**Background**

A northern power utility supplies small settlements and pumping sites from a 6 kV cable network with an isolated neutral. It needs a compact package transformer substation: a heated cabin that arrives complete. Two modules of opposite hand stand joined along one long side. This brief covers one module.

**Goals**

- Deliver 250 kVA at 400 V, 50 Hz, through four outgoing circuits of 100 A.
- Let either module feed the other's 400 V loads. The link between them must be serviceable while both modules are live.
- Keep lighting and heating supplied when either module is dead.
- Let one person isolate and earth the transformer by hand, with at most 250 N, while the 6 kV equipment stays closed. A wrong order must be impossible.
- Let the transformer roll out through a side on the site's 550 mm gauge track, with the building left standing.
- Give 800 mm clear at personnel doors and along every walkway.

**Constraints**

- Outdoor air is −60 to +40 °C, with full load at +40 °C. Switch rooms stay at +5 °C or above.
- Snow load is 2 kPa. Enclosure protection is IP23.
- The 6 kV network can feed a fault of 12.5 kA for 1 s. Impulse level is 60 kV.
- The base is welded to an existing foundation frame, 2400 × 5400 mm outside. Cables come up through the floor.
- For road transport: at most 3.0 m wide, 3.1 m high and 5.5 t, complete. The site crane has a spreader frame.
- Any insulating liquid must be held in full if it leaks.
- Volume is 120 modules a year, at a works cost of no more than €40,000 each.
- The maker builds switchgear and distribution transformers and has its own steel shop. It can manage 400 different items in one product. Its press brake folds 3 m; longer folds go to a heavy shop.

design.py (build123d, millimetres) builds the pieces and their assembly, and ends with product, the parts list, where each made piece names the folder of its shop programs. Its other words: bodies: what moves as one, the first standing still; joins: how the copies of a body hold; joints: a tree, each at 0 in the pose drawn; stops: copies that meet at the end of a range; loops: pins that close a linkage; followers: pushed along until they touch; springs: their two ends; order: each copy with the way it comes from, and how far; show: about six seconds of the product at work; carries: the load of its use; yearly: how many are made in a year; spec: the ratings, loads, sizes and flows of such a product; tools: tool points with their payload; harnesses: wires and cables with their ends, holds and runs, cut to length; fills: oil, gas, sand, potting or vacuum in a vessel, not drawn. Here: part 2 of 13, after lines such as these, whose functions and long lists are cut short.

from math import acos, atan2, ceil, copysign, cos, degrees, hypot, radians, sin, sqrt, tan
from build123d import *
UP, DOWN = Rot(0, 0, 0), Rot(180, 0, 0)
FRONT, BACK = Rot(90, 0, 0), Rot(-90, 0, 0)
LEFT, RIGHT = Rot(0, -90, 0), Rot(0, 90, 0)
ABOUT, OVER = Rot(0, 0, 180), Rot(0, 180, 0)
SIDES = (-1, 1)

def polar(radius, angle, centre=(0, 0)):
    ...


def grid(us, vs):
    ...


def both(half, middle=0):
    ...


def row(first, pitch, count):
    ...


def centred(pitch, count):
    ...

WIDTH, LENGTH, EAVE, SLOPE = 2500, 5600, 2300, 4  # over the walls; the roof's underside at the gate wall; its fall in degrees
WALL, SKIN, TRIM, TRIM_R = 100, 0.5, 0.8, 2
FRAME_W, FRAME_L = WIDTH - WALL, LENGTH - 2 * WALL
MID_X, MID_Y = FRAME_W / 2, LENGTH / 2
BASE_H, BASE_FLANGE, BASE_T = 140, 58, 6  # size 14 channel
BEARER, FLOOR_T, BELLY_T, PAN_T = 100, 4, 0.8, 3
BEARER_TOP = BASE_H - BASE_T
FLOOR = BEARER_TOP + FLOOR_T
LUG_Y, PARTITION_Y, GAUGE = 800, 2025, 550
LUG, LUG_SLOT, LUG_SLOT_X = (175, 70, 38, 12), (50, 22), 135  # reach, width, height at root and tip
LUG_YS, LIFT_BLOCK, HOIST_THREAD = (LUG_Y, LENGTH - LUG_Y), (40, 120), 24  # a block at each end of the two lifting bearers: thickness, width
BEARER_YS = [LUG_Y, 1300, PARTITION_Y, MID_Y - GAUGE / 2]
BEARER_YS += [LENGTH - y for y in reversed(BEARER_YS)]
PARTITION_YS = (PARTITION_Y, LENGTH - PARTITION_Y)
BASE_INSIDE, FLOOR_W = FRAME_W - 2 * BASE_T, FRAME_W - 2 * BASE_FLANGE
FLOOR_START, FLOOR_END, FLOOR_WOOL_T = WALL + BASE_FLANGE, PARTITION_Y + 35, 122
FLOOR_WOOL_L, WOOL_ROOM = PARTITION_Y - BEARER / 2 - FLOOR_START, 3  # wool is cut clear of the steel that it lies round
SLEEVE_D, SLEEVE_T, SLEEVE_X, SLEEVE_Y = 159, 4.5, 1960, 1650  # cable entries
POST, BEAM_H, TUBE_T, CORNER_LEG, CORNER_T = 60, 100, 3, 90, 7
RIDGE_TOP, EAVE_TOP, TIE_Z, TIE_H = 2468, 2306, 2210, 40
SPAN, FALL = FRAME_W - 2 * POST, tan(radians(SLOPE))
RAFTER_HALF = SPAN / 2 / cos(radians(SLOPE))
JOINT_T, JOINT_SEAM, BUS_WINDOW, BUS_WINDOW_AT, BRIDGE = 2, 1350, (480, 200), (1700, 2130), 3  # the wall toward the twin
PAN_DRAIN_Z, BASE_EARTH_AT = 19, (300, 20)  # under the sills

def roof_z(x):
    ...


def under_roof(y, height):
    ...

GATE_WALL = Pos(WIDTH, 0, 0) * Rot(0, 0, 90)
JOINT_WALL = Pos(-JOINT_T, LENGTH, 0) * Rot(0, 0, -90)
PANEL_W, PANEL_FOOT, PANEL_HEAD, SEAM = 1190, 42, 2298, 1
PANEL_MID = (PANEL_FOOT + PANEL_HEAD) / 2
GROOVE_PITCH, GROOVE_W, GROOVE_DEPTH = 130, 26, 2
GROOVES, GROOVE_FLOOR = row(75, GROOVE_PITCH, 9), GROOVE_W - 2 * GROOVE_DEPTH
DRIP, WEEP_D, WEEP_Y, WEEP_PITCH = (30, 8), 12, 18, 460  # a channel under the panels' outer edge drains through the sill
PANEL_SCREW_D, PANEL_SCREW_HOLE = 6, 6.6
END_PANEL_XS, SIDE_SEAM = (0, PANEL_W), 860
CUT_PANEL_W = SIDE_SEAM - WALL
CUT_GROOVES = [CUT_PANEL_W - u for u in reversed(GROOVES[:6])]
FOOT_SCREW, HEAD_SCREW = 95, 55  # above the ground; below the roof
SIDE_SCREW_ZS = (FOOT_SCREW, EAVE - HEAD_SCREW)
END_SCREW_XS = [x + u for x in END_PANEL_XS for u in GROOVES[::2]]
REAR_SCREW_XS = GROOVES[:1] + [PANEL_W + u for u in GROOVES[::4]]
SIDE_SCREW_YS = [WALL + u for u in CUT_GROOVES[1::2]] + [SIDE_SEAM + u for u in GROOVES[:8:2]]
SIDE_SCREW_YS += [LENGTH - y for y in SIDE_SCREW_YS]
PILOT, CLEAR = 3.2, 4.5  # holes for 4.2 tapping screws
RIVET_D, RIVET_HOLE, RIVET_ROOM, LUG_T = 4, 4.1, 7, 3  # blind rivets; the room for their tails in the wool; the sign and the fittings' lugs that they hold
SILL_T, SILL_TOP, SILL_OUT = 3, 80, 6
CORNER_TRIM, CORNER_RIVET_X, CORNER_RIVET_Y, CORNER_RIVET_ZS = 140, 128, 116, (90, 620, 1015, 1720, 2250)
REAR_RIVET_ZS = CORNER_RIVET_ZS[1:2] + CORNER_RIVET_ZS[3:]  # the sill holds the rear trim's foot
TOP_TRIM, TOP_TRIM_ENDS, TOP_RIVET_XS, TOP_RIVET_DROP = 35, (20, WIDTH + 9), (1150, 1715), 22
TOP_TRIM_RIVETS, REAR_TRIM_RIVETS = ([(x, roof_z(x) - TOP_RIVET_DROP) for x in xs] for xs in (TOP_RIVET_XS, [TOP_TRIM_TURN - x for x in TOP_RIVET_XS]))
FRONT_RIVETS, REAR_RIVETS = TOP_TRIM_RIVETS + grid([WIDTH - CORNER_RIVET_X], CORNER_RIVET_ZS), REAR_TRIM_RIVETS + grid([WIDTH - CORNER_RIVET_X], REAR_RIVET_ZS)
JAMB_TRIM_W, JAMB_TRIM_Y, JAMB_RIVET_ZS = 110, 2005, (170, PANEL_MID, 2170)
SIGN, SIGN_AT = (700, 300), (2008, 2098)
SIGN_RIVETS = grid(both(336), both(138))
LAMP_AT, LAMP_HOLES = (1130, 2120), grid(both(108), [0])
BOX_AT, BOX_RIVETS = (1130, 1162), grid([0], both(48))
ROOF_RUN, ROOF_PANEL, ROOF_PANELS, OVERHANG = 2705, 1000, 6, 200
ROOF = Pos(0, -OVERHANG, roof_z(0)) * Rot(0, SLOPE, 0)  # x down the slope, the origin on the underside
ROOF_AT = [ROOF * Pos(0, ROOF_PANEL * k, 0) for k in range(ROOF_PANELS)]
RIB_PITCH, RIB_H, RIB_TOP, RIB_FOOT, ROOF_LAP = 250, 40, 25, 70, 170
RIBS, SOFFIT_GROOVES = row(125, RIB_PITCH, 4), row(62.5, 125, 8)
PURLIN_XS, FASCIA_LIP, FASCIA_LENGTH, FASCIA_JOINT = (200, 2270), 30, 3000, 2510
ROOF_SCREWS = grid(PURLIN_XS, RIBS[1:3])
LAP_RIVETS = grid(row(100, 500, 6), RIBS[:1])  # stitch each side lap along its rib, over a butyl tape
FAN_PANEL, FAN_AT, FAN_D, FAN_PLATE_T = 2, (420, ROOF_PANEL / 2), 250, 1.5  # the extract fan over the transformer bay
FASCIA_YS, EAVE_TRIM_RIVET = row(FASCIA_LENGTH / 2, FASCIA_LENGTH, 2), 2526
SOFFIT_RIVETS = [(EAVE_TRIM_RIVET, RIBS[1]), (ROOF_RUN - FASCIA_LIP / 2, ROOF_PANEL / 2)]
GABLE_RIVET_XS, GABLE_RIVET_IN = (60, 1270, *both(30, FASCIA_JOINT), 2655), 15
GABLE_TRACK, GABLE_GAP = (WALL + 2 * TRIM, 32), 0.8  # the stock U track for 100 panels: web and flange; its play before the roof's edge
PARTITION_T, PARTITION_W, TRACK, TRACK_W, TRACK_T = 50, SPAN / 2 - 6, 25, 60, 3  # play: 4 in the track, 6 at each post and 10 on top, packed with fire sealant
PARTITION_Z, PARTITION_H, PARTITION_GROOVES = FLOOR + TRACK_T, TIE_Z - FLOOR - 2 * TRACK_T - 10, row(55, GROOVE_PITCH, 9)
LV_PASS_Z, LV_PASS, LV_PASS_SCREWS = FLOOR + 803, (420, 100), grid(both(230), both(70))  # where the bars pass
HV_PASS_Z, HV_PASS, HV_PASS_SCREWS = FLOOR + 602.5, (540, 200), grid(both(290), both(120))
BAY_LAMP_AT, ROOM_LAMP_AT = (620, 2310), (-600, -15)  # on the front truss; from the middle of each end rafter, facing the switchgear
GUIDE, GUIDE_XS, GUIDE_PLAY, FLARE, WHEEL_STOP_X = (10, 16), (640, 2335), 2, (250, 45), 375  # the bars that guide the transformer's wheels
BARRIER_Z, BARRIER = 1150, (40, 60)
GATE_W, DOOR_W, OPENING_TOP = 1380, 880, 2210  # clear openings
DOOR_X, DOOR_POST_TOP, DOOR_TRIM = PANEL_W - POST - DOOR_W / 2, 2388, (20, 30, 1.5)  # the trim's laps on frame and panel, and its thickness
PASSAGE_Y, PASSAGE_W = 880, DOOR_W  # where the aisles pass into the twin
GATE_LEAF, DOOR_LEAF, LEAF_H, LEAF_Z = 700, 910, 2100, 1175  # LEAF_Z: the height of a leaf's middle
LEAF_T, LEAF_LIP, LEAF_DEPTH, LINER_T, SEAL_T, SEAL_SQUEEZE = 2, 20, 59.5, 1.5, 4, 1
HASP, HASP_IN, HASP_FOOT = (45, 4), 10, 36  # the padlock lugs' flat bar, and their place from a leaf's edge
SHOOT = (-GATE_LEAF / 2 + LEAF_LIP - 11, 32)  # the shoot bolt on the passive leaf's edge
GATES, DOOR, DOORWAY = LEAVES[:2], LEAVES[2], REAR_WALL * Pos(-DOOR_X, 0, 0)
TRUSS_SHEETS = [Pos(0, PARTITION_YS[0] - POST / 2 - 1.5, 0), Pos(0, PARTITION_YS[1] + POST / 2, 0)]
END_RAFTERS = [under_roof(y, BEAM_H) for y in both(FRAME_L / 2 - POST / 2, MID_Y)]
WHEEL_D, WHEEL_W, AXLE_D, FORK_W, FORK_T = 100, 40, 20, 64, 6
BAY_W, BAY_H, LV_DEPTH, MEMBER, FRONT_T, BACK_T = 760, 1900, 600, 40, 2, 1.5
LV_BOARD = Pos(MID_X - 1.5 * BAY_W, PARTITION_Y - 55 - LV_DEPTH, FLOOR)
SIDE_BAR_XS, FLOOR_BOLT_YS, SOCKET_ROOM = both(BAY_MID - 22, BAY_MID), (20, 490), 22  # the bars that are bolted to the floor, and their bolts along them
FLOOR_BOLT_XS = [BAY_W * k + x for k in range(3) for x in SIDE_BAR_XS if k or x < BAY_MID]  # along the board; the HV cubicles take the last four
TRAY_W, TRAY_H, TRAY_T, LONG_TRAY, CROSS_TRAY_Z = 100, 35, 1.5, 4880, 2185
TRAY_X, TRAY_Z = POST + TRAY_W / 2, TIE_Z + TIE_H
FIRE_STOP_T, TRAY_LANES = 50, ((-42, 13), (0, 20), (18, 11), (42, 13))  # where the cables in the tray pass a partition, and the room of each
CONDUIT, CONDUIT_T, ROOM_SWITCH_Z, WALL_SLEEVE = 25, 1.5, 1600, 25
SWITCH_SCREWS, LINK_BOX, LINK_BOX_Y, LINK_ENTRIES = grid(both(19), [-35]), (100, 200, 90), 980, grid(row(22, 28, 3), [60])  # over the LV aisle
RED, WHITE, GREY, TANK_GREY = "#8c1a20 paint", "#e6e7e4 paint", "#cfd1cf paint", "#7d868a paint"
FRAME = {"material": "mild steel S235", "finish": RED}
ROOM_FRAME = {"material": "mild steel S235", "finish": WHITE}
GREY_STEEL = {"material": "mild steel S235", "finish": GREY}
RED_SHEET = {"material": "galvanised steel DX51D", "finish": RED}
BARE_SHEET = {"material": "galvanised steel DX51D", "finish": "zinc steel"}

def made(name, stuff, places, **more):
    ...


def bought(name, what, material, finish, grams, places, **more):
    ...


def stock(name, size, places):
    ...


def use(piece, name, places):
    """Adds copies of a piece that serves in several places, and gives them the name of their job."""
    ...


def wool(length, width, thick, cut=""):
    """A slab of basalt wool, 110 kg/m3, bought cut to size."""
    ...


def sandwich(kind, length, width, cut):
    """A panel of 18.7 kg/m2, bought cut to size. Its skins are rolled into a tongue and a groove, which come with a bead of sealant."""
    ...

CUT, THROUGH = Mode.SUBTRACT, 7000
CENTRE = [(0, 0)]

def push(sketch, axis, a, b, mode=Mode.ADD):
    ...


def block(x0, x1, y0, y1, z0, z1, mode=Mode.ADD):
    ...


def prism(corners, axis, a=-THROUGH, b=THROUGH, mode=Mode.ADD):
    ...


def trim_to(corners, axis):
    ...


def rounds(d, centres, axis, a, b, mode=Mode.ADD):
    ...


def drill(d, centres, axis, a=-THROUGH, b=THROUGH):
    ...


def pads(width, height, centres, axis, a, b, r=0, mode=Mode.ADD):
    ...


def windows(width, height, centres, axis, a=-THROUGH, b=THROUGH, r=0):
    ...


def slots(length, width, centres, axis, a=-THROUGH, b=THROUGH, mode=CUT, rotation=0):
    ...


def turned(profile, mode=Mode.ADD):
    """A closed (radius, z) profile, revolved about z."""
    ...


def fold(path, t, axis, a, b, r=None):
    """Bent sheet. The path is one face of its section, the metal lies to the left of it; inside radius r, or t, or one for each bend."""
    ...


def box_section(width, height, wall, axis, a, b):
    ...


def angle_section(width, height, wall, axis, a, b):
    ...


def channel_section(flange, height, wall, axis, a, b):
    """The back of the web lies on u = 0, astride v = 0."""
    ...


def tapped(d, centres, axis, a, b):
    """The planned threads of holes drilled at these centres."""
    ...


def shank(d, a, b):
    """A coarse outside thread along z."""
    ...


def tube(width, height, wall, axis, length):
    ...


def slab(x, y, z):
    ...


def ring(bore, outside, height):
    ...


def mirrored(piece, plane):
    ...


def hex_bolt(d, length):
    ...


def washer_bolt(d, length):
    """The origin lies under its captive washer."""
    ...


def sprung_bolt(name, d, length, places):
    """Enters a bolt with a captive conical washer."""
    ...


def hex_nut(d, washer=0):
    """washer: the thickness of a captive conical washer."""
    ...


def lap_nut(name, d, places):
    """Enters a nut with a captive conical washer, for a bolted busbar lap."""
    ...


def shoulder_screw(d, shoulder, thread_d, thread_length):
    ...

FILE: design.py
@stock("M6x30 bolt", "ISO4017 M6x30", [])
def make_m6x30_bolt():
    return hex_bolt(6, 30)


@stock("M8x16 bolt", "ISO4017 M8x16", [])
def make_m8x16_bolt():
    return hex_bolt(8, 16)


@stock("M8x25 bolt", "ISO4017 M8x25", [])
def make_m8x25_bolt():
    return hex_bolt(8, 25)


@sprung_bolt("M6x12 washer bolt", 6, 12, [])
def make_m6x12_washer_bolt():
    return washer_bolt(6, 12)


@sprung_bolt("M8x10 washer bolt", 8, 10, [])
def make_m8x10_washer_bolt():
    return washer_bolt(8, 10)


@sprung_bolt("M10x25 washer bolt", 10, 25, [])
def make_m10x25_washer_bolt():
    return washer_bolt(10, 25)


@sprung_bolt("M12x25 washer bolt", 12, 25, [])
def make_m12x25_washer_bolt():
    return washer_bolt(12, 25)


@sprung_bolt("M12x40 washer bolt", 12, 40, [])
def make_m12x40_washer_bolt():
    return washer_bolt(12, 40)


@bought("M10 weld stud", "weld stud M10x42", "steel", "zinc steel", 22, [], threads=shank(10, 5, 42))
def make_m10_weld_stud():
    with BuildPart() as p:
        rounds(10, CENTRE, "z", 0, 42)
    return p.part


@stock("M12 nut", "ISO4032 M12", [])
def make_m12_nut():
    return hex_nut(12)


@lap_nut("M6 washer nut", 6, [])
def make_m6_washer_nut():
    return hex_nut(6, 2)


@lap_nut("M8 washer nut", 8, [])
def make_m8_washer_nut():
    return hex_nut(8, 2)


@lap_nut("M10 washer nut", 10, [])
def make_m10_washer_nut():
    return hex_nut(10, 2)


@lap_nut("M12 washer nut", 12, [])
def make_m12_washer_nut():
    return hex_nut(12, 2)


@lap_nut("M16 washer nut", 16, [])
def make_m16_washer_nut():
    return hex_nut(16, 2)


@bought("M6 shoulder screw", "shoulder screw 8 x 6, M6, with locking patch", "steel", "zinc steel", 9, [], threads=shank(6, -6, -10.5))
def make_m6_shoulder_screw():
    return shoulder_screw(8, 6, 6, 4.5)


@bought("M8 shoulder screw", "shoulder screw 10 x 5.5, M8, with locking patch", "steel", "zinc steel", 13, [], threads=shank(8, -5.5, -12.5))
def make_m8_shoulder_screw():
    return shoulder_screw(10, 5.5, 8, 7)


# ======================================================================== base and floor
PAN_DRAIN, CHOCK_HOLES = [(0, PAN_DRAIN_Z - BASE_H / 2)], grid(both(WHEEL_STOP_X), both(GAUGE / 2))
FRONT_HOLES, REAR_HOLES, SIDE_HOLES = (grid([way * (u - middle) for u in us], [FOOT_SCREW - BASE_H / 2])
                                       for us, middle, way in ((END_SCREW_XS, MID_X, 1), (REAR_SCREW_XS, MID_X, -1), (SIDE_SCREW_YS, MID_Y, 1)))
SLEEVES = grid([SLEEVE_X], (SLEEVE_Y, LENGTH - SLEEVE_Y))


def in_both_rooms(x, y, z, thick):
    """Places of a flat piece in the LV room and, turned over, in the HV room."""
    return [Pos(x, y, z), Pos(x, LENGTH - y, z + thick) * DOWN]


def base_channel(length, screws, d=0, holes=()):
    half = length / 2
    with BuildPart() as p:
        channel_section(BASE_FLANGE, BASE_H, BASE_T, "x", -half, half)
        trim_to([(-half, 0), (half, 0), (half - BASE_FLANGE, BASE_FLANGE), (BASE_FLANGE - half, BASE_FLANGE)], "z")
        drill(PANEL_SCREW_D, screws, "y")
        drill(d, holes, "y")
    return p.part


def floor_layer(width, y0, y1, thick):
    with BuildPart() as p:
        block(*both(width / 2), 0, y1 - y0, 0, thick)
        drill(SLEEVE_D + 0.4, [(x - MID_X, y - y0) for x, y in SLEEVES if y0 < y < y1], "z")
    return p.part


@made("Gate side channel", FRAME, [GATE_WALL * Pos(MID_Y, WALL, BASE_H / 2)], threads=tapped(PANEL_SCREW_D, SIDE_HOLES, "y", 0, BASE_T) + tapped(12, PAN_DRAIN, "y", 0, BASE_T))
def make_gate_side_channel():
    return base_channel(FRAME_L, SIDE_HOLES, 12, PAN_DRAIN)


@made("Joint side channel", FRAME, [JOINT_WALL * Pos(MID_Y, JOINT_T, BASE_H / 2)])
def make_joint_side_channel():
    return base_channel(FRAME_L, [], HOIST_THREAD + 2, grid(both(MID_Y - LUG_Y), [0]))


@made("End channel", FRAME, [], threads=tapped(PANEL_SCREW_D, FRONT_HOLES + REAR_HOLES, "y", 0, BASE_T))
def make_end_channel():
    """Drilled for the panels of either end wall."""
    return base_channel(FRAME_W, FRONT_HOLES + REAR_HOLES)


use("End channel", "Front channel", [Pos(MID_X, WALL, BASE_H / 2)])
use("End channel", "Rear channel", [Pos(MID_X, LENGTH - WALL, BASE_H / 2) * ABOUT])


@made("Bearer", FRAME, [Pos(BASE_T, y, BEARER_TOP - BEARER / 2) for y in BEARER_YS[1:-1]])
def make_bearer():
    with BuildPart() as p:
        box_section(BEARER, BEARER, TUBE_T, "x", 0, BASE_INSIDE)
        drill(12, grid(both(WHEEL_STOP_X, BASE_INSIDE / 2), [0]), "z", 0, BEARER)  # they vent the welds, and clear the chocks' bolts
    return p.part


@made("Lifting bearer", FRAME, [Pos(BASE_T + LIFT_BLOCK[0], y, BEARER_TOP - BEARER / 2) for y in LUG_YS])
def make_lifting_bearer():
    return tube(BEARER, BEARER, TUBE_T, "x", BASE_INSIDE - 2 * LIFT_BLOCK[0])


@made("Lifting block", FRAME, [Pos(x, y, BASE_H / 2) * turn for x, turn in ((BASE_T, UP), (FRAME_W - BASE_T, ABOUT)) for y in LUG_YS],
      threads=tapped(HOIST_THREAD, CENTRE, "x", 0, LIFT_BLOCK[0]))
def make_lifting_block():
    """Fills the channel between its flanges, and leads a lifting point's moment into the bearer's whole section: 140 MPa at twice the load.

    On the joint side it takes the rigger's M24 swivel hoist ring, which is unscrewed before the twins are drawn together."""
    with BuildPart() as p:
        pads(LIFT_BLOCK[1], BASE_H - 2 * BASE_T, CENTRE, "x", 0, LIFT_BLOCK[0])
        drill(HOIST_THREAD, CENTRE, "x")
        drill(12, grid(both(LUG_Y - SIDE_SCREW_YS[2]), [FOOT_SCREW - BASE_H / 2]), "x")  # room for a wall screw's point
    return p.part


@made("Lifting lug", {"material": "structural steel S355", "finish": RED}, [Pos(FRAME_W, y, 0) for y in LUG_YS])
def make_lifting_lug():
    reach, width, root, tip = LUG
    with BuildPart() as p:
        prism([(0, 0), (reach, 0), (reach, tip), (reach - 55, root), (0, root)], "y", *both(width / 2))
        slots(*LUG_SLOT, [(LUG_SLOT_X, 0)], "z")  # takes a shackle
    return p.part


@made("Oil pan", FRAME, [Pos(MID_X, MID_Y, BASE_T)])
def make_oil_pan():
    """Seal-welded between the side channels and two bearers: 380 litres."""
    half, rim = MID_Y - PARTITION_Y, BEARER_TOP - BEARER - BASE_T
    with BuildPart() as p:
        fold([(-half, rim), (-half, 0), (half, 0), (half, rim)], PAN_T, "x", *both(BASE_INSIDE / 2))
    return p.part


@bought("Pan plug", "drain plug M12 with bonded seal", "steel", "zinc steel", 25, [Pos(FRAME_W, MID_Y, PAN_DRAIN_Z) * RIGHT], threads=shank(12, 0, -9))
def make_pan_plug():
    return washer_bolt(12, 12)


@made("Belly sheet", BARE_SHEET, in_both_rooms(MID_X, WALL + BASE_T, BASE_T, BELLY_T))
def make_belly_sheet():
    with BuildPart() as p:
        add(floor_layer(BASE_INSIDE - 4, WALL + BASE_T, PARTITION_Y - 2, BELLY_T))
        windows(2 * LIFT_BLOCK[0] + 12, LIFT_BLOCK[1] + 12, grid(both(BASE_INSIDE / 2), [LUG_Y - WALL - BASE_T]), "z")
    return p.part


@bought("LV floor wool", *wool(FLOOR_W, FLOOR_WOOL_L, FLOOR_WOOL_T, "grooved for the LV room"), [Pos(MID_X, FLOOR_START, BASE_T + BELLY_T)])
def make_lv_floor_wool():
    with BuildPart() as p:
        add(floor_layer(FLOOR_W, FLOOR_START, FLOOR_START + FLOOR_WOOL_L, FLOOR_WOOL_T))
        windows(BEARER + 2 * WOOL_ROOM, BEARER + 2 * WOOL_ROOM, [(y - FLOOR_START, BEARER_TOP - BEARER / 2 - BASE_T - BELLY_T) for y in BEARER_YS[:2]], "x")
    return p.part


@bought("HV floor wool", *wool(FLOOR_W, FLOOR_WOOL_L, FLOOR_WOOL_T, "grooved for the HV room"), [Pos(MID_X, LENGTH - FLOOR_START, BASE_T + BELLY_T)])
def make_hv_floor_wool():
    return mirrored(make_lv_floor_wool(), Plane.XZ)


FLOOR_TAPS = grid([x - 1.5 * BAY_W for x in FLOOR_BOLT_XS], [LV_BOARD.position.Y + MEMBER + y - FLOOR_START for y in FLOOR_BOLT_YS])


@made("Room floor", FRAME, in_both_rooms(MID_X, FLOOR_START, BEARER_TOP, FLOOR_T), threads=tapped(8, FLOOR_TAPS, "z", 0, FLOOR_T))
def make_room_floor():
    """Tapped for the switchgear of either room."""
    with BuildPart() as p:
        add(floor_layer(FLOOR_W, FLOOR_START, FLOOR_END, FLOOR_T))
        drill(8, FLOOR_TAPS, "z")
    return p.part


@made("Bay floor", FRAME, [Pos(MID_X, MID_Y, BEARER_TOP)], threads=tapped(10, CHOCK_HOLES, "z", BASE_T, 0))
def make_bay_floor():
    """Level with the channel's flange and the threshold; the transformer's wheels run on it over two bearers."""
    with BuildPart() as p:
        pads(FLOOR_W, LENGTH - 2 * FLOOR_END, CENTRE, "z", 0, BASE_T)
        slots(200, 25, grid(row(-750, 300, 6), (-470, -100, 100, 470)), "z")  # oil drains to the pan
        drill(10, CHOCK_HOLES, "z")
    return p.part


@made("Cable sleeve", FRAME, [Pos(x, y, 2) for x, y in SLEEVES])
def make_cable_sleeve():
    return ring(SLEEVE_D - 2 * SLEEVE_T, SLEEVE_D, 160)


@bought("Cable seal", "blind rubber cable seal for a 150 sleeve", "rubber EPDM", "black rubber", 520, [Pos(x, y, 162) for x, y in SLEEVES])
def make_cable_seal():
    r = SLEEVE_D / 2 - SLEEVE_T
    with BuildPart() as p:
        turned([(0, -35), (r - 2, -35), (r, -30), (r, 0), (r + 6, 0), (r + 6, 4), (r - 20, 4), (r - 20, -25), (0, -25)])
    return p.part


@made("Transformer rail", FRAME, [Pos(0, y, BASE_H + GUIDE[1] / 2) * turn for y, turn in zip(both((GAUGE + WHEEL_W) / 2 + GUIDE_PLAY, MID_Y), (DOWN, UP))])
def make_transformer_rail():
    """Guides the wheels by their outer faces, 9 under the forks; its flared mouth gathers them from 45 aside."""
    with BuildPart() as p:
        fold([(GUIDE_XS[0], 0), (GUIDE_XS[1] - FLARE[0], 0), (GUIDE_XS[1], FLARE[1])], GUIDE[0], "z", *both(GUIDE[1] / 2), r=30)
    return p.part


def sill(start, end, mitre_start):
    """The angle in which the wall panels stand, mitred at the corners."""
    with BuildPart() as p:
        fold([(-SILL_OUT, SILL_TOP - PANEL_FOOT), (-SILL_OUT, -SILL_T), (WALL, -SILL_T)], SILL_T, "x", start - SILL_OUT, end + SILL_OUT)
        trim_to([(start - SILL_OUT * mitre_start, -SILL_OUT), (end + SILL_OUT, -SILL_OUT), (end - WALL, WALL), (start + WALL * mitre_start, WALL)], "z")
        for x, way in ((start, -1), (end, 1)):
            block(x + way * (SILL_OUT - SILL_T), x + way * SILL_OUT, -SILL_OUT, 0, -SILL_T, SILL_TOP, CUT)
            block(x, x + way * SILL_OUT, -SILL_OUT, 0, -SILL_T, SILL_T + 2, CUT)  # bend relief, filled by the weld
        drill(WEEP_D, grid([(start + end) / 2 + u for u in centred(WEEP_PITCH, (end - start) // WEEP_PITCH)], [WEEP_Y]), "z")
    return p.part


@made("Front sill", FRAME, [Pos(0, 0, PANEL_FOOT)])
def make_front_sill():
    return sill(END_PANEL_XS[0], WIDTH, False)


@made("Rear sill", FRAME, [Pos(0, LENGTH, PANEL_FOOT)])
def make_rear_sill():
    return mirrored(make_front_sill(), Plane.XZ)


@made("Side sill", FRAME, [GATE_WALL * Pos(0, 0, PANEL_FOOT)])
def make_side_sill():
    return sill(0, LENGTH, True)


# ======================================================================== posts and roof frame
TALL, SHORT = RIDGE_TOP - BEAM_H - BASE_H, EAVE_TOP - BEAM_H - BASE_H
EAVE_HOLES = grid([y - WALL for y in SIDE_SCREW_YS], [SIDE_SCREW_ZS[1] - EAVE_TOP + BEAM_H / 2])
ROOM_LAMP_HOLES = [(ROOM_LAMP_AT[0] + u, ROOM_LAMP_AT[1] + v) for u, v in LAMP_HOLES]
ROOM_PURLIN = (WALL + POST, PARTITION_Y - WALL - 1.5 * POST)  # where it starts, and its length
BAY_PURLIN = (PARTITION_Y + POST / 2, LENGTH - 2 * PARTITION_Y - POST)


def corner_post(height):
    with BuildPart() as p:
        angle_section(CORNER_LEG, CORNER_LEG, CORNER_T, "z", 0, height)
    return p.part


def rafter_taps(side, screw_xs):
    """The tapped holes of an end rafter: for the panels in its outer wall, and for a lamp in its inner one."""
    screws = [((x - MID_X) / cos(radians(SLOPE)) + HEAD_SCREW * sin(radians(SLOPE)), BEAM_H / 2 - HEAD_SCREW * cos(radians(SLOPE))) for x in screw_xs]
    return [(d, holes, "y", way * POST / 2, way * (POST / 2 - TUBE_T)) for d, holes, way in ((PANEL_SCREW_D, screws, side), (4, ROOM_LAMP_HOLES, -side))]


RAFTER_TAPS = rafter_taps(-1, END_SCREW_XS) + rafter_taps(1, REAR_SCREW_XS)


def rafter(height, taps):
    """Cut plumb at both ends."""
    half, lean = RAFTER_HALF, height * FALL
    with BuildPart() as p:
        box_section(POST, height, TUBE_T, "x", -half, half + lean)
        trim_to([(-half + 2 * lean, -1.5 * height), (half + 2 * lean, -1.5 * height), (half - lean, 1.5 * height), (-half - lean, 1.5 * height)], "y")
        for holes in taps:
            drill(*holes)
    return p.part


@made("Tall corner post", FRAME, [Pos(0, WALL, BASE_H), Pos(0, LENGTH - WALL, BASE_H) * Rot(0, 0, -90)])
def make_tall_corner_post():
    return corner_post(TALL)


@made("Short corner post", FRAME, [Pos(FRAME_W, WALL, BASE_H) * Rot(0, 0, 90), Pos(FRAME_W, LENGTH - WALL, BASE_H) * ABOUT])
def make_short_corner_post():
    return corner_post(SHORT)


@made("Tall post", ROOM_FRAME, [Pos(POST / 2, y, BASE_H) for y in (*PARTITION_YS, MID_Y)])
def make_tall_post():
    return tube(POST, BEAM_H, TUBE_T, "z", TALL)


@made("Short post", ROOM_FRAME, [Pos(FRAME_W - POST / 2, y, BASE_H) for y in PARTITION_YS])
def make_short_post():
    return tube(POST, BEAM_H, TUBE_T, "z", SHORT)


@made("Roof beam", FRAME, [], threads=tapped(PANEL_SCREW_D, EAVE_HOLES, "x", POST / 2, POST / 2 - TUBE_T))
def make_roof_beam():
    with BuildPart() as p:
        box_section(POST, BEAM_H, TUBE_T, "y", 0, FRAME_L)
        drill(PANEL_SCREW_D, EAVE_HOLES, "x", 0, POST)
    return p.part


use("Roof beam", "Ridge beam", [Pos(POST / 2, WALL, RIDGE_TOP - BEAM_H / 2)])
use("Roof beam", "Eave beam", [Pos(FRAME_W - POST / 2, WALL, EAVE_TOP - BEAM_H / 2)])


@made("End rafter", FRAME, END_RAFTERS, threads=[hole for holes in RAFTER_TAPS for hole in tapped(*holes)])
def make_end_rafter():
    """Drilled for either end wall."""
    return rafter(BEAM_H, RAFTER_TAPS)


@made("Truss rafter", ROOM_FRAME, [under_roof(y, POST) for y in PARTITION_YS])
def make_truss_rafter():
    return rafter(POST, [])


@made("Truss tie", ROOM_FRAME, [Pos(POST, y, TIE_Z + TIE_H / 2) for y in PARTITION_YS])
def make_truss_tie():
    return tube(BEAM_H, TIE_H, TUBE_T, "x", SPAN)


@made("Truss sheet", ROOM_FRAME, [sheet * Pos(0, 0, TIE_Z + TIE_H) for sheet in TRUSS_SHEETS])
def make_truss_sheet():
    """Closes the partition above its tie."""
    foot, tip, lap = TIE_Z + TIE_H, PURLIN_XS[1] - POST, POST - 20
    with BuildPart() as p:
        prism([(POST, 0), (tip, 0), (tip, roof_z(tip) - lap - foot), (POST, roof_z(POST) - lap - foot)], "y", 0, 1.5)
        windows(POST + 14, 2 * POST + 8, [(PURLIN_XS[0] - 2, roof_z(PURLIN_XS[0]) - foot)], "y")
        windows(TRAY_W + 4, 2 * TRAY_H + 4, [(TRAY_X, 0)], "y")
        drill(PILOT, [(BAY_LAMP_AT[0] + u, BAY_LAMP_AT[1] + v - foot) for u, v in LAMP_HOLES], "y")
    return p.part


def fire_stop(lanes, screws=()):
    """Lines a partition's gable on the switch room's side, up to the roof. It is cut round beams, purlins, tray and cables, and bedded and pointed in intumescent mastic."""
    inner, heights = FRAME_W - POST, (-FIRE_STOP_T, 0)
    with BuildPart() as p:
        prism([(POST, TIE_Z), (inner, TIE_Z), (inner, EAVE_TOP), (FRAME_W, EAVE_TOP), (FRAME_W, roof_z(FRAME_W)), (0, roof_z(0)), (0, RIDGE_TOP), (POST, RIDGE_TOP)], "y", *heights)
        block(0, FRAME_W, 1.5 - (BEAM_H - POST) / 2, 0, TIE_Z, TRAY_Z, CUT)
        with BuildSketch() as s:
            with Locations(*[Location(polar(x, -SLOPE, (0, roof_z(0))), -SLOPE) for x in PURLIN_XS]):
                RectangleRounded(POST + 2 * WOOL_ROOM, 2 * (POST + WOOL_ROOM), 2 * TUBE_T)
        push(s.sketch, "y", *heights, CUT)
        block(*both(TRAY_W / 2, TRAY_X), *heights, TIE_Z, TRAY_Z + TRAY_T, CUT)
        windows(2 * TRAY_T, TRAY_H, grid(both(TRAY_W / 2 - TRAY_T, TRAY_X), [TRAY_Z + TRAY_H / 2]), "y")
        for lane, d in lanes:
            windows(d, d, [(TRAY_X + lane, TRAY_Z + d / 2)], "y", r=d / 4)
        drill(CLEAR, screws, "y", -13, 0)
    return p.part


FIRE_BATT = f"coated mineral wool fire batt {FIRE_STOP_T} thick, EI 60, cut to the gable of the "


@bought("LV fire stop", FIRE_BATT + "LV room", "mineral wool", WHITE, 2700, TRUSS_SHEETS[:1])
def make_lv_fire_stop():
    return fire_stop(TRAY_LANES, [(BAY_LAMP_AT[0] + u, BAY_LAMP_AT[1] + v) for u, v in LAMP_HOLES])


@bought("HV fire stop", FIRE_BATT + "HV room", "mineral wool", WHITE, 2700, [TRUSS_SHEETS[1] * Pos(0, 1.5, 0)])
def make_hv_fire_stop():
    return mirrored(fire_stop(TRAY_LANES[:2]), Plane.XZ)


def purlin_taps(start, length):
    ys = [ROOF_PANEL * k + y - OVERHANG - start for k in range(ROOF_PANELS) for y in RIBS[1:3]]
    return PANEL_SCREW_D, [(0, y) for y in ys if 0 < y < length], "z", POST / 2, POST / 2 - TUBE_T


def purlin(start, length):
    with BuildPart() as p:
        box_section(POST, POST, TUBE_T, "y", 0, length)
        drill(*purlin_taps(start, length))
    return p.part


@made("Room purlin", FRAME, [ROOF * Pos(x, OVERHANG + y, -POST / 2) * turn for y, turn in ((ROOM_PURLIN[0], UP), (LENGTH - ROOM_PURLIN[0], ABOUT)) for x in PURLIN_XS],
      threads=tapped(*purlin_taps(*ROOM_PURLIN)))
def make_room_purlin():
    return purlin(*ROOM_PURLIN)


@made("Bay purlin", FRAME, [ROOF * Pos(x, OVERHANG + BAY_PURLIN[0], -POST / 2) for x in PURLIN_XS], threads=tapped(*purlin_taps(*BAY_PURLIN)))
def make_bay_purlin():
    return purlin(*BAY_PURLIN)


@made("Gate post", FRAME, [GATE_WALL * Pos(u, WALL / 2, PANEL_FOOT) for u in both(GATE_W / 2 + POST / 2, MID_Y)])
def make_gate_post():
    return tube(POST, WALL, TUBE_T, "z", PANEL_HEAD - PANEL_FOOT)


@made("Gate rail", FRAME, [])
def make_gate_rail():
    """A channel with its web toward the opening. As the threshold it bears the transformer's wheels, and butts the base without a gap."""
    with BuildPart() as p:
        channel_section(POST, WALL, BASE_T, "x", *both(GATE_W / 2))
        drill(13, [(GATE_LEAF / 2 + 3 + SHOOT[0], SHOOT[1] - SEAL_T - LEAF_T - WALL / 2)], "y")
    return p.part


use("Gate rail", "Gate threshold", [GATE_WALL * Pos(MID_Y, WALL / 2, BASE_H) * BACK])
use("Gate rail", "Gate lintel", [GATE_WALL * Pos(MID_Y, WALL / 2, OPENING_TOP) * OVER * BACK])


SWITCH_HOLES = [(u, ROOM_SWITCH_Z - BASE_H + v) for u, v in SWITCH_SCREWS]

@made("Passage post", FRAME, [Pos(POST / 2, y, BASE_H) for middle in (PASSAGE_Y, LENGTH - PASSAGE_Y) for y in both(PASSAGE_W / 2 + POST / 2, middle)],
      threads=tapped(4, SWITCH_HOLES, "x", POST / 2, POST / 2 - TUBE_T))
def make_passage_post():
    with BuildPart() as p:
        box_section(POST, POST, TUBE_T, "z", 0, TALL)
        drill(4, SWITCH_HOLES, "x", 0, POST)
    return p.part


@made("Door post", FRAME, [DOORWAY * Pos(u, WALL / 2, PANEL_FOOT) for u in both(DOOR_W / 2 + POST / 2)])
def make_door_post():
    return tube(POST, WALL, TUBE_T, "z", DOOR_POST_TOP - PANEL_FOOT)


@made("Door rail", FRAME, [DOORWAY * Pos(-DOOR_W / 2, WALL / 2, z) for z in (BASE_H - POST / 2, OPENING_TOP + POST / 2)])
def make_door_rail():
    """Threshold and lintel."""
    return tube(WALL, POST, TUBE_T, "x", DOOR_W)


use("Door rail", "Passage lintel", [Pos(POST / 2, PASSAGE_Y - PASSAGE_W / 2, OPENING_TOP + WALL / 2) * Rot(0, 0, 90) * FRONT])  # on edge, it carries the cross tray


@made("Door trim", FRAME, [DOORWAY])
def make_door_trim():
    """Welded on the door's frame, it laps the panels' edges and holds the strip of panel over the door."""
    (on_frame, on_panel, t), edge = DOOR_TRIM, DOOR_W / 2 + POST
    with BuildPart() as p:
        prism([(u, SILL_TOP) for u in both(edge + on_panel)] + [(u, roof_z(DOOR_X - u) - TOP_TRIM - 1) for u in both(-edge - on_panel)], "y", -t, 0)
        block(*both(edge - on_frame), -t, 0, 0, OPENING_TOP + POST - on_frame, CUT)
        windows(2 * on_frame + 6, HASP[0] + 6, [(edge - on_frame, LEAF_Z)], "y")  # round the padlock lug
    return p.part


@made("Barrier hook", FRAME, [Pos(FRAME_W - POST / 2, y, BARRIER_Z) for y in (PARTITION_Y + BEAM_H / 2, PARTITION_YS[1] - BEAM_H / 2 - 40)])
def make_barrier_hook():
    half = BARRIER[0] / 2 + 6
    with BuildPart() as p:
        fold([(-half, 42), (-half, -3), (half, -3), (half, 42)], 3, "y", 0, 40)
    return p.part


@made("Barrier", {"material": "pine", "finish": "red paint"}, [Pos(FRAME_W - POST / 2 - BARRIER[0] / 2, PARTITION_Y + BEAM_H / 2 + 5, BARRIER_Z)])
def make_barrier():
    """Keeps an inspector at the open gate away from the live transformer."""
    return slab(BARRIER[0], LENGTH - 2 * PARTITION_Y - BEAM_H - 10, BARRIER[1])


# ======================================================================== the wall toward the twin module: it leaves both aisles open
JOINT_HALVES = [Pos(-JOINT_T / 2, 0, 0), Pos(-JOINT_T / 2, LENGTH, 0) * ABOUT]


@made("Joint sheet", GREY_STEEL, JOINT_HALVES)
def make_joint_sheet():
    """Its knock-out hangs on four bridges, and is taken out on site for the bars and cables to the twin."""
    (y, z), (width, height) = BUS_WINDOW_AT, BUS_WINDOW
    with BuildPart() as p:
        block(*both(JOINT_T / 2), JOINT_SEAM, MID_Y, SILL_TOP, RIDGE_TOP - 10)
        windows(width, height, [BUS_WINDOW_AT], "x", r=10)
        pads(width - 2 * JOINT_T, height - 2 * JOINT_T, [BUS_WINDOW_AT], "x", *both(JOINT_T / 2), r=10 - JOINT_T)
        pads(BRIDGE, height + 2, grid(both(width / 3, y), [z]), "x", *both(JOINT_T / 2))
    return p.part


# ======================================================================== sandwich panels
def ribbed(u0, u1, ribs, level, rise, foot=GROOVE_W, top=GROOVE_FLOOR):
    """One face of a ribbed section, from u0 to u1."""
    shape = ((-foot / 2, 0), (-top / 2, rise), (top / 2, rise), (foot / 2, 0))
    return [(u0, level), *[(u + du, level + dv) for u in ribs for du, dv in shape], (u1, level)]


def wall_panel(width, grooves, heights, tongue, screws, trims, cables=(), either_way_up=False):
    """An upright panel, its outer face on y = 0. tongue: 1 has it at the right edge, -1 its groove at the left. The holes are drilled as it is fitted."""
    edge = width if tongue > 0 else 0
    prism(ribbed(0, width, grooves, 0, GROOVE_DEPTH) + ribbed(0, width, grooves, WALL, -GROOVE_DEPTH)[::-1], "z", *heights)
    prism([(edge, 25), (edge + 12, 30), (edge + 12, WALL - 30), (edge, WALL - 25)], "z", *heights, Mode.ADD if tongue > 0 else CUT)
    windows(2 * SEAM, 2 * GROOVE_DEPTH, grid([edge], (0, WALL)), "z")  # the skins turn in to the lock
    windows(2 * DRIP[0], 2 * DRIP[1], grid([0], heights[:1 + either_way_up]), "x")
    drill(PANEL_SCREW_HOLE, screws, "y")
    drill(RIVET_HOLE, trims, "y", 0, SKIN)
    drill(RIVET_ROOM, trims, "y", SKIN, 15)
    drill(WALL_SLEEVE, cables, "y")


def end_panel(k, screw_xs, rivets):
    """The k-th panel of an end wall, cut to the roof's fall."""
    x0 = END_PANEL_XS[k]
    screws = [(x, z) for x in screw_xs for z in (FOOT_SCREW, roof_z(x) - HEAD_SCREW)]
    screws, trims = ([(x - x0, z - PANEL_FOOT) for x, z in holes if x0 < x < x0 + PANEL_W] for holes in (screws, rivets))
    tops = [(u, roof_z(x0 + u) - 2 - PANEL_FOOT) for u in (-20, PANEL_W + 20)]
    with BuildPart() as p:
        wall_panel(PANEL_W, GROOVES, (0, tops[0][1]), 1 - 2 * k, screws, trims)
        trim_to([*tops, (tops[1][0], 0), (tops[0][0], 0)], "y")
        if k:
            block(PANEL_W, WIDTH - PANEL_W - 2, 2, WALL - 2, DRIP[1], PANEL_HEAD - PANEL_FOOT)  # the wool runs on under the corner trim
    return p.part


def jamb_panel(*fittings):
    trims = grid([JAMB_TRIM_Y], JAMB_RIVET_ZS) + [(y + u, z + v) for (y, z), holes in fittings for u, v in holes]
    trims, cables = ([(y - SIDE_SEAM, z - PANEL_MID) for y, z in holes] for holes in (trims, [at for at, _ in fittings]))
    with BuildPart() as p:
        wall_panel(PANEL_W, GROOVES, both(PANEL_HEAD - PANEL_MID), -1, grid(GROOVES[:8:2], both(PANEL_MID - FOOT_SCREW)), trims, cables, either_way_up=not fittings)
    return p.part


def partition_panel(z, opening, screws):
    """One half of a partition, from its middle, where half of the opening for the bars is cut from its edge"""
    faces = [ribbed(0, PARTITION_W, PARTITION_GROOVES, level, rise) for level, rise in ((0, GROOVE_DEPTH), (PARTITION_T, -GROOVE_DEPTH))]
    with BuildPart() as p:
        prism(faces[0] + faces[1][::-1], "z", 0, PARTITION_H)
        windows(*opening, [(0, z - PARTITION_Z)], "y")
        drill(6.6, [(u, z - PARTITION_Z + v) for u, v in screws if u > 0], "y")
    return p.part


CORNER_PANELS = [GATE_WALL * Pos(WALL, 0, PANEL_MID), GATE_WALL * Pos(LENGTH - WALL, 0, PANEL_MID) * OVER]
LAMP_PANEL, JAMB_PANEL = GATE_WALL * Pos(SIDE_SEAM, 0, PANEL_MID), GATE_WALL * Pos(LENGTH - SIDE_SEAM, 0, PANEL_MID) * OVER
LV_PARTITION, HV_PARTITION = ([Pos(MID_X, y, PARTITION_Z) * turn * Pos(0, -PARTITION_T / 2, 0) for turn in (UP, ABOUT)] for y in PARTITION_YS)
PARTITION_PANEL = f"fire-rated steel sandwich panel EI 60, {PARTITION_H} x {PARTITION_W:.0f} x {PARTITION_T}, cut for the "


@bought("Tall panel", *sandwich("wall", 2390, PANEL_W, "raked"), [Pos(0, 0, PANEL_FOOT)])
def make_tall_panel():
    return end_panel(0, END_SCREW_XS, FRONT_RIVETS)


@bought("Sign panel", *sandwich("wall", 2305, PANEL_W, "raked for the front"), [Pos(PANEL_W, 0, PANEL_FOOT)])
def make_sign_panel():
    return end_panel(1, END_SCREW_XS, FRONT_RIVETS + [(SIGN_AT[0] + u, SIGN_AT[1] + v) for u, v in SIGN_RIVETS])


@bought("Door panel", *sandwich("wall", 2390, PANEL_W, "cut round the door")[:3], 11500, [Pos(0, LENGTH, PANEL_FOOT)])
def make_door_panel():
    with BuildPart() as p:
        add(mirrored(end_panel(0, REAR_SCREW_XS, REAR_RIVETS), Plane.XZ))
        left, right = both(DOOR_W / 2 - SEAM, DOOR_X)
        block(left, right, -WALL, 0, 0, OPENING_TOP + POST + SEAM - PANEL_FOOT, CUT)
        block(left - POST - 2 * SEAM, left, -WALL, 0, 0, DOOR_POST_TOP + SEAM - PANEL_FOOT, CUT)
        block(right, WIDTH, -WALL, 0, 0, RIDGE_TOP, CUT)
    return p.part


@bought("Short panel", *sandwich("wall", 2305, PANEL_W, "raked for the rear"), [Pos(PANEL_W, LENGTH, PANEL_FOOT)])
def make_short_panel():
    return mirrored(end_panel(1, REAR_SCREW_XS, REAR_RIVETS), Plane.XZ)


@bought("Corner panel", *sandwich("wall", PANEL_HEAD - PANEL_FOOT, CUT_PANEL_W, "ripped"), CORNER_PANELS)
def make_corner_panel():
    heights = sorted({side * (z - PANEL_MID) for z in CORNER_RIVET_ZS for side in SIDES})
    with BuildPart() as p:
        wall_panel(CUT_PANEL_W, CUT_GROOVES, both(PANEL_HEAD - PANEL_MID), 1, grid(CUT_GROOVES[1::2], both(PANEL_MID - FOOT_SCREW)), grid([CORNER_RIVET_Y - WALL], heights),
                   either_way_up=True)
    return p.part


@bought("Lamp panel", *sandwich("wall", PANEL_HEAD - PANEL_FOOT, PANEL_W, "bored for two cables"), [LAMP_PANEL])
def make_lamp_panel():
    return jamb_panel((LAMP_AT, LAMP_HOLES), (BOX_AT, BOX_RIVETS))


@bought("Jamb panel", *sandwich("wall", PANEL_HEAD - PANEL_FOOT, PANEL_W, "plain"), [JAMB_PANEL])
def make_jamb_panel():
    return jamb_panel()


@bought("LV partition panel", PARTITION_PANEL + "LV window", "steel", WHITE, 32000, LV_PARTITION)
def make_lv_partition_panel():
    return partition_panel(LV_PASS_Z, LV_PASS, LV_PASS_SCREWS)


@bought("HV partition panel", PARTITION_PANEL + "HV window", "steel", WHITE, 32000, HV_PARTITION)
def make_hv_partition_panel():
    return partition_panel(HV_PASS_Z, HV_PASS, HV_PASS_SCREWS)


@made("Partition track", ROOM_FRAME, [Pos(MID_X, y, z) * turn for y in PARTITION_YS for z, turn in ((FLOOR, FRONT), (TIE_Z, BACK))])
def make_partition_track():
    with BuildPart() as p:
        channel_section(TRACK, TRACK_W, TRACK_T, "x", *both(SPAN / 2))
    return p.part


# ======================================================================== roof
GABLE_RIVETS = [grid(GABLE_RIVET_XS, [y]) for y in (GABLE_RIVET_IN, ROOF_PANEL - GABLE_RIVET_IN)]
CORNER_RIVETS = [holes[-2:] for holes in GABLE_RIVETS]  # the short ends of the fascias are also riveted on top


def roof_face(level):
    return ribbed(0, ROOF_PANEL, RIBS, level, RIB_H, RIB_FOOT, RIB_TOP)


def roof_core(rivets=(), fans=()):
    """The wool with its ribbed underside."""
    with BuildPart() as p:
        prism(ribbed(0, ROOF_PANEL, SOFFIT_GROOVES, 0, GROOVE_DEPTH) + roof_face(WALL - SKIN)[::-1], "x", 0, ROOF_RUN)
        fillet(p.edges().filter_by(Axis.X).group_by(Axis.Z)[-1], 2)
        windows(2 * SEAM, 2 * GROOVE_DEPTH, grid((0, ROOF_PANEL), [0]), "x")
        drill(PANEL_SCREW_HOLE, ROOF_SCREWS, "z")
        drill(RIVET_HOLE, [*SOFFIT_RIVETS, *rivets], "z", 0, SKIN)
        drill(RIVET_ROOM, [*SOFFIT_RIVETS, *rivets], "z", SKIN, 15)
        drill(RIVET_ROOM, LAP_RIVETS, "z", WALL + RIB_H - 15)
        drill(RIVET_ROOM, [hole for holes in CORNER_RIVETS for hole in holes if hole in rivets], "z", WALL - 15)
        drill(FAN_D + 2, fans, "z")
    return p.part


def roof_skin(lapped=True, fans=(), stitches=LAP_RIVETS):
    """It laps the first rib of the next panel"""
    over = ribbed(ROOF_PANEL - 2, ROOF_PANEL + ROOF_LAP, [ROOF_PANEL + RIBS[0]], SKIN, RIB_H, RIB_FOOT + 2 * SKIN, RIB_TOP + 2 * SKIN)
    with BuildPart() as p:
        fold([*roof_face(0)[:-1], (ROOF_PANEL - 8, 0), *over] if lapped else roof_face(0), SKIN, "x", 0, ROOF_RUN, r=2)
        drill(RIVET_HOLE, stitches + [(x, ROOF_PANEL + y) for x, y in LAP_RIVETS if lapped], "z")
        drill(PANEL_SCREW_HOLE, ROOF_SCREWS, "z")
        drill(FAN_D + 2, fans, "z")
    return p.part


ROOFING = f"roof sandwich panel {ROOF_RUN} x {ROOF_PANEL} x {WALL}, basalt wool between 0.5 steel, ribs {RIB_H} at {RIB_PITCH} with side lap", "galvanised steel DX51D"
ROOF_SKINS, ROOF_FAN = [place * Pos(0, 0, WALL - SKIN) for place in ROOF_AT], ROOF_AT[FAN_PANEL] * Pos(*FAN_AT, 0)


@bought("End roof core", *ROOFING, WHITE, 42300, ROOF_AT[::ROOF_PANELS - 1])
def make_end_roof_core():
    """Drilled for the fascia of either gable."""
    return roof_core(GABLE_RIVETS[0] + GABLE_RIVETS[1])


@bought("Roof core", *ROOFING, WHITE, 42300, ROOF_AT[1:FAN_PANEL] + ROOF_AT[FAN_PANEL + 1:-1])
def make_roof_core():
    return roof_core()


@bought("Fan roof core", *ROOFING, WHITE, 41500, [ROOF_AT[FAN_PANEL]])
def make_fan_roof_core():
    return roof_core(fans=[FAN_AT])


@bought("Front roof skin", *ROOFING, RED, 14800, ROOF_SKINS[:1])
def make_front_roof_skin():
    return roof_skin(stitches=CORNER_RIVETS[0])


@bought("Roof skin", *ROOFING, RED, 14800, ROOF_SKINS[1:FAN_PANEL] + ROOF_SKINS[FAN_PANEL + 1:-1])
def make_roof_skin():
    return roof_skin()


@bought("Fan roof skin", *ROOFING, RED, 14600, [ROOF_SKINS[FAN_PANEL]])
def make_fan_roof_skin():
    return roof_skin(fans=[FAN_AT])


@bought("Last roof skin", *ROOFING, RED, 12560, ROOF_SKINS[-1:])
def make_last_roof_skin():
    return roof_skin(lapped=False, stitches=LAP_RIVETS + CORNER_RIVETS[1])


@bought("Roof fan", "roof extract fan 250, 230 V 90 W, 900 m3/h at 40 Pa, with thermostat, guard, backdraught shutter and a base for ribbed roofing",
        "galvanised steel DX51D", RED, 9000, [ROOF_FAN])
def make_roof_fan():
    """Above 30 C it draws 0.25 m3/s in through the gate's three louvre banks (35 Pa), which carries off 4.6 kW at 15 K"""
    r, crest, pan = FAN_D / 2, WALL + RIB_H, (RIB_PITCH - RIB_FOOT) / 2 - 2
    with BuildPart() as p:
        pads(480, 310, CENTRE, "z", crest, crest + FAN_PLATE_T, r=10)
        prism([(-pan, WALL), (pan, WALL), *[(y, crest) for y in both(-pan - (RIB_FOOT - RIB_TOP) / 2)]], "x", -240, 240)
        rounds(FAN_D, CENTRE, "z", 0, crest + 120)
        drill(FAN_D - 4, CENTRE, "z")
        turned([(0, crest + 190), (170, crest + 170), (210, crest + 100), (212, crest + 100), (172, crest + 172), (0, crest + 192)])  # rain hood
        for size in ((FAN_D - 2, 3), (3, FAN_D - 2)):
            pads(*size, CENTRE, "z", 0, 30)
            pads(*size, CENTRE, "z", crest + 90, crest + 176)
        drill(PANEL_SCREW_HOLE, [(x - FAN_AT[0], y - FAN_AT[1]) for x, y in ROOF_SCREWS[:2]], "z")
        rounds(90, CENTRE, "z", 0, crest)  # motor, with its terminals underneath
    return p.part


def toothed(length, foot):
    half = length / 2
    return [*ribbed(-half, half, centred(RIB_PITCH, length // RIB_PITCH), WALL, RIB_H, RIB_FOOT, RIB_TOP), (half, foot), (-half, foot)]


@made("Ridge closure", RED_SHEET, [ROOF * Pos(0, y, 0) for y in FASCIA_YS])
def make_ridge_closure():
    with BuildPart() as p:
        prism(toothed(FASCIA_LENGTH, 0), "x", -TRIM, 0)  # bedded in sealant
    return p.part


@made("Eave fascia", RED_SHEET, [ROOF * Pos(ROOF_RUN, y, 0) for y in FASCIA_YS])
def make_eave_fascia():
    """Its teeth close the ends of the roof's ribs."""
    with BuildPart() as p:
        fold([(-FASCIA_LIP, -TRIM), (2 * TRIM, -TRIM), (2 * TRIM, WALL + RIB_H + 1)], TRIM, "y", *both(FASCIA_LENGTH / 2))
        trim_to(toothed(FASCIA_LENGTH, -5), "x")
        drill(RIVET_HOLE, grid([-FASCIA_LIP / 2], centred(ROOF_PANEL, FASCIA_LENGTH // ROOF_PANEL)), "z")
    return p.part


GABLES = [ROOF * Pos(0, y, WALL / 2) * turn for y, turn in zip(both(ROOF_PANELS * ROOF_PANEL / 2 + GABLE_GAP + TRIM, ROOF_PANELS * ROOF_PANEL / 2), (UP, DOWN))]
GABLE_HOLES = grid(GABLE_RIVET_XS, [GABLE_RIVET_IN + GABLE_GAP + TRIM])


def gable_fascia(side):
    """A length of U track that caps the roof's edge. side: the flange that lies under the roof, and is riveted."""
    with BuildPart() as p:
        channel_section(*GABLE_TRACK[::-1], TRIM, "x", 0, FASCIA_JOINT - 1)
        drill(RIVET_HOLE, GABLE_HOLES[:-2], "z", 0, side * WALL)
    return p.part


@made("Front fascia", RED_SHEET, GABLES[:1])
def make_front_fascia():
    return gable_fascia(-1)


@made("Fascia end", RED_SHEET, GABLES)
def make_fascia_end():
    """Serves both gables. Its flanges are cut back for the eave fascia."""
    half, flange = GABLE_TRACK[0] / 2, GABLE_TRACK[1]
    with BuildPart() as p:
        fold([(flange, half), (0, half), (0, -half), (flange, -half)], TRIM, "x", FASCIA_JOINT + 1, ROOF_RUN + 1)
        windows(2 * FASCIA_LIP + 1, 4 * TRIM, grid([ROOF_RUN], both(half)), "y")
        drill(RIVET_HOLE, GABLE_HOLES[-2:], "z")
    return p.part


@made("Rear fascia", RED_SHEET, GABLES[1:])
def make_rear_fascia():
    return gable_fascia(1)


# ======================================================================== trims and outside fittings
def corner_trim(rivet_zs):
    tops = [(x, roof_z(WIDTH + x) - TOP_TRIM - 0.5) for x in (-CORNER_TRIM - 5, 5)]
    with BuildPart() as p:
        fold([(-CORNER_TRIM, -TRIM), (TRIM, -TRIM), (TRIM, CORNER_TRIM)], TRIM, "z", PANEL_FOOT + 2, EAVE, TRIM_R)
        prism([*tops, (tops[1][0], EAVE + 1), (tops[0][0], EAVE + 1)], "y", mode=CUT)
        drill(RIVET_HOLE, grid([-CORNER_RIVET_X], rivet_zs), "y")
        drill(RIVET_HOLE, grid([CORNER_RIVET_Y], rivet_zs), "x")
    return p.part


@made("Front corner trim", RED_SHEET, [Pos(WIDTH, 0, 0)])
def make_front_corner_trim():
    return corner_trim(CORNER_RIVET_ZS)


@made("Rear corner trim", RED_SHEET, [Pos(WIDTH, LENGTH, 0)])
def make_rear_corner_trim():
    return mirrored(corner_trim(REAR_RIVET_ZS), Plane.XZ)


@made("Top trim", RED_SHEET, [ROOF * Pos(0, OVERHANG, 0), ROOF * Pos(sum(TOP_TRIM_ENDS), OVERHANG + LENGTH, 0) * ABOUT])
def make_top_trim():
    holes = [(ROOF.inverse() * Pos(x, 0, z)).position for x, z in TOP_TRIM_RIVETS]
    with BuildPart() as p:
        fold([(0, -TOP_TRIM), (0, 0), (-TOP_TRIM, 0)], TRIM, "x", *TOP_TRIM_ENDS, TRIM_R)
        drill(RIVET_HOLE, [(hole.X, hole.Z) for hole in holes], "y")
    return p.part


def eave_trim(side):
    """One half of the angle under the eave, from the middle of the wall."""
    lean = FALL * TOP_TRIM
    with BuildPart() as p:
        fold([(TOP_TRIM, 0), (0, 0), (lean, -TOP_TRIM)], TRIM, "y", 0, side * MID_Y, TRIM_R)
        drill(RIVET_HOLE, grid([EAVE_TRIM_RIVET - WIDTH / cos(radians(SLOPE))], row(RIBS[1] - ROOF_PANEL * (side < 0), side * ROOF_PANEL, 3)), "z")
    return p.part


@made("Front eave trim", RED_SHEET, [Pos(WIDTH, MID_Y, EAVE) * Rot(0, SLOPE, 0)])
def make_front_eave_trim():
    return eave_trim(-1)


@made("Rear eave trim", RED_SHEET, [Pos(WIDTH, MID_Y, EAVE) * Rot(0, SLOPE, 0)])
def make_rear_eave_trim():
    return eave_trim(1)


@made("Jamb trim", RED_SHEET, [GATE_WALL * Pos(u, 0, 0) for u in (JAMB_TRIM_Y, LENGTH - JAMB_TRIM_Y)])
def make_jamb_trim():
    with BuildPart() as p:
        block(*both(JAMB_TRIM_W / 2), -TRIM, 0, PANEL_FOOT + 2, EAVE - TOP_TRIM - 0.5)
        drill(RIVET_HOLE, grid([0], JAMB_RIVET_ZS), "y")
    return p.part


@made("Sign plate", {"material": "aluminium 5052-H32", "finish": "#dcd5cf paint"}, [Pos(SIGN_AT[0], 0, SIGN_AT[1])])
def make_sign_plate():
    with BuildPart() as p:
        pads(*SIGN, CENTRE, "y", -LUG_T, 0, r=3)
        drill(CLEAR, SIGN_RIVETS, "y")
    return p.part
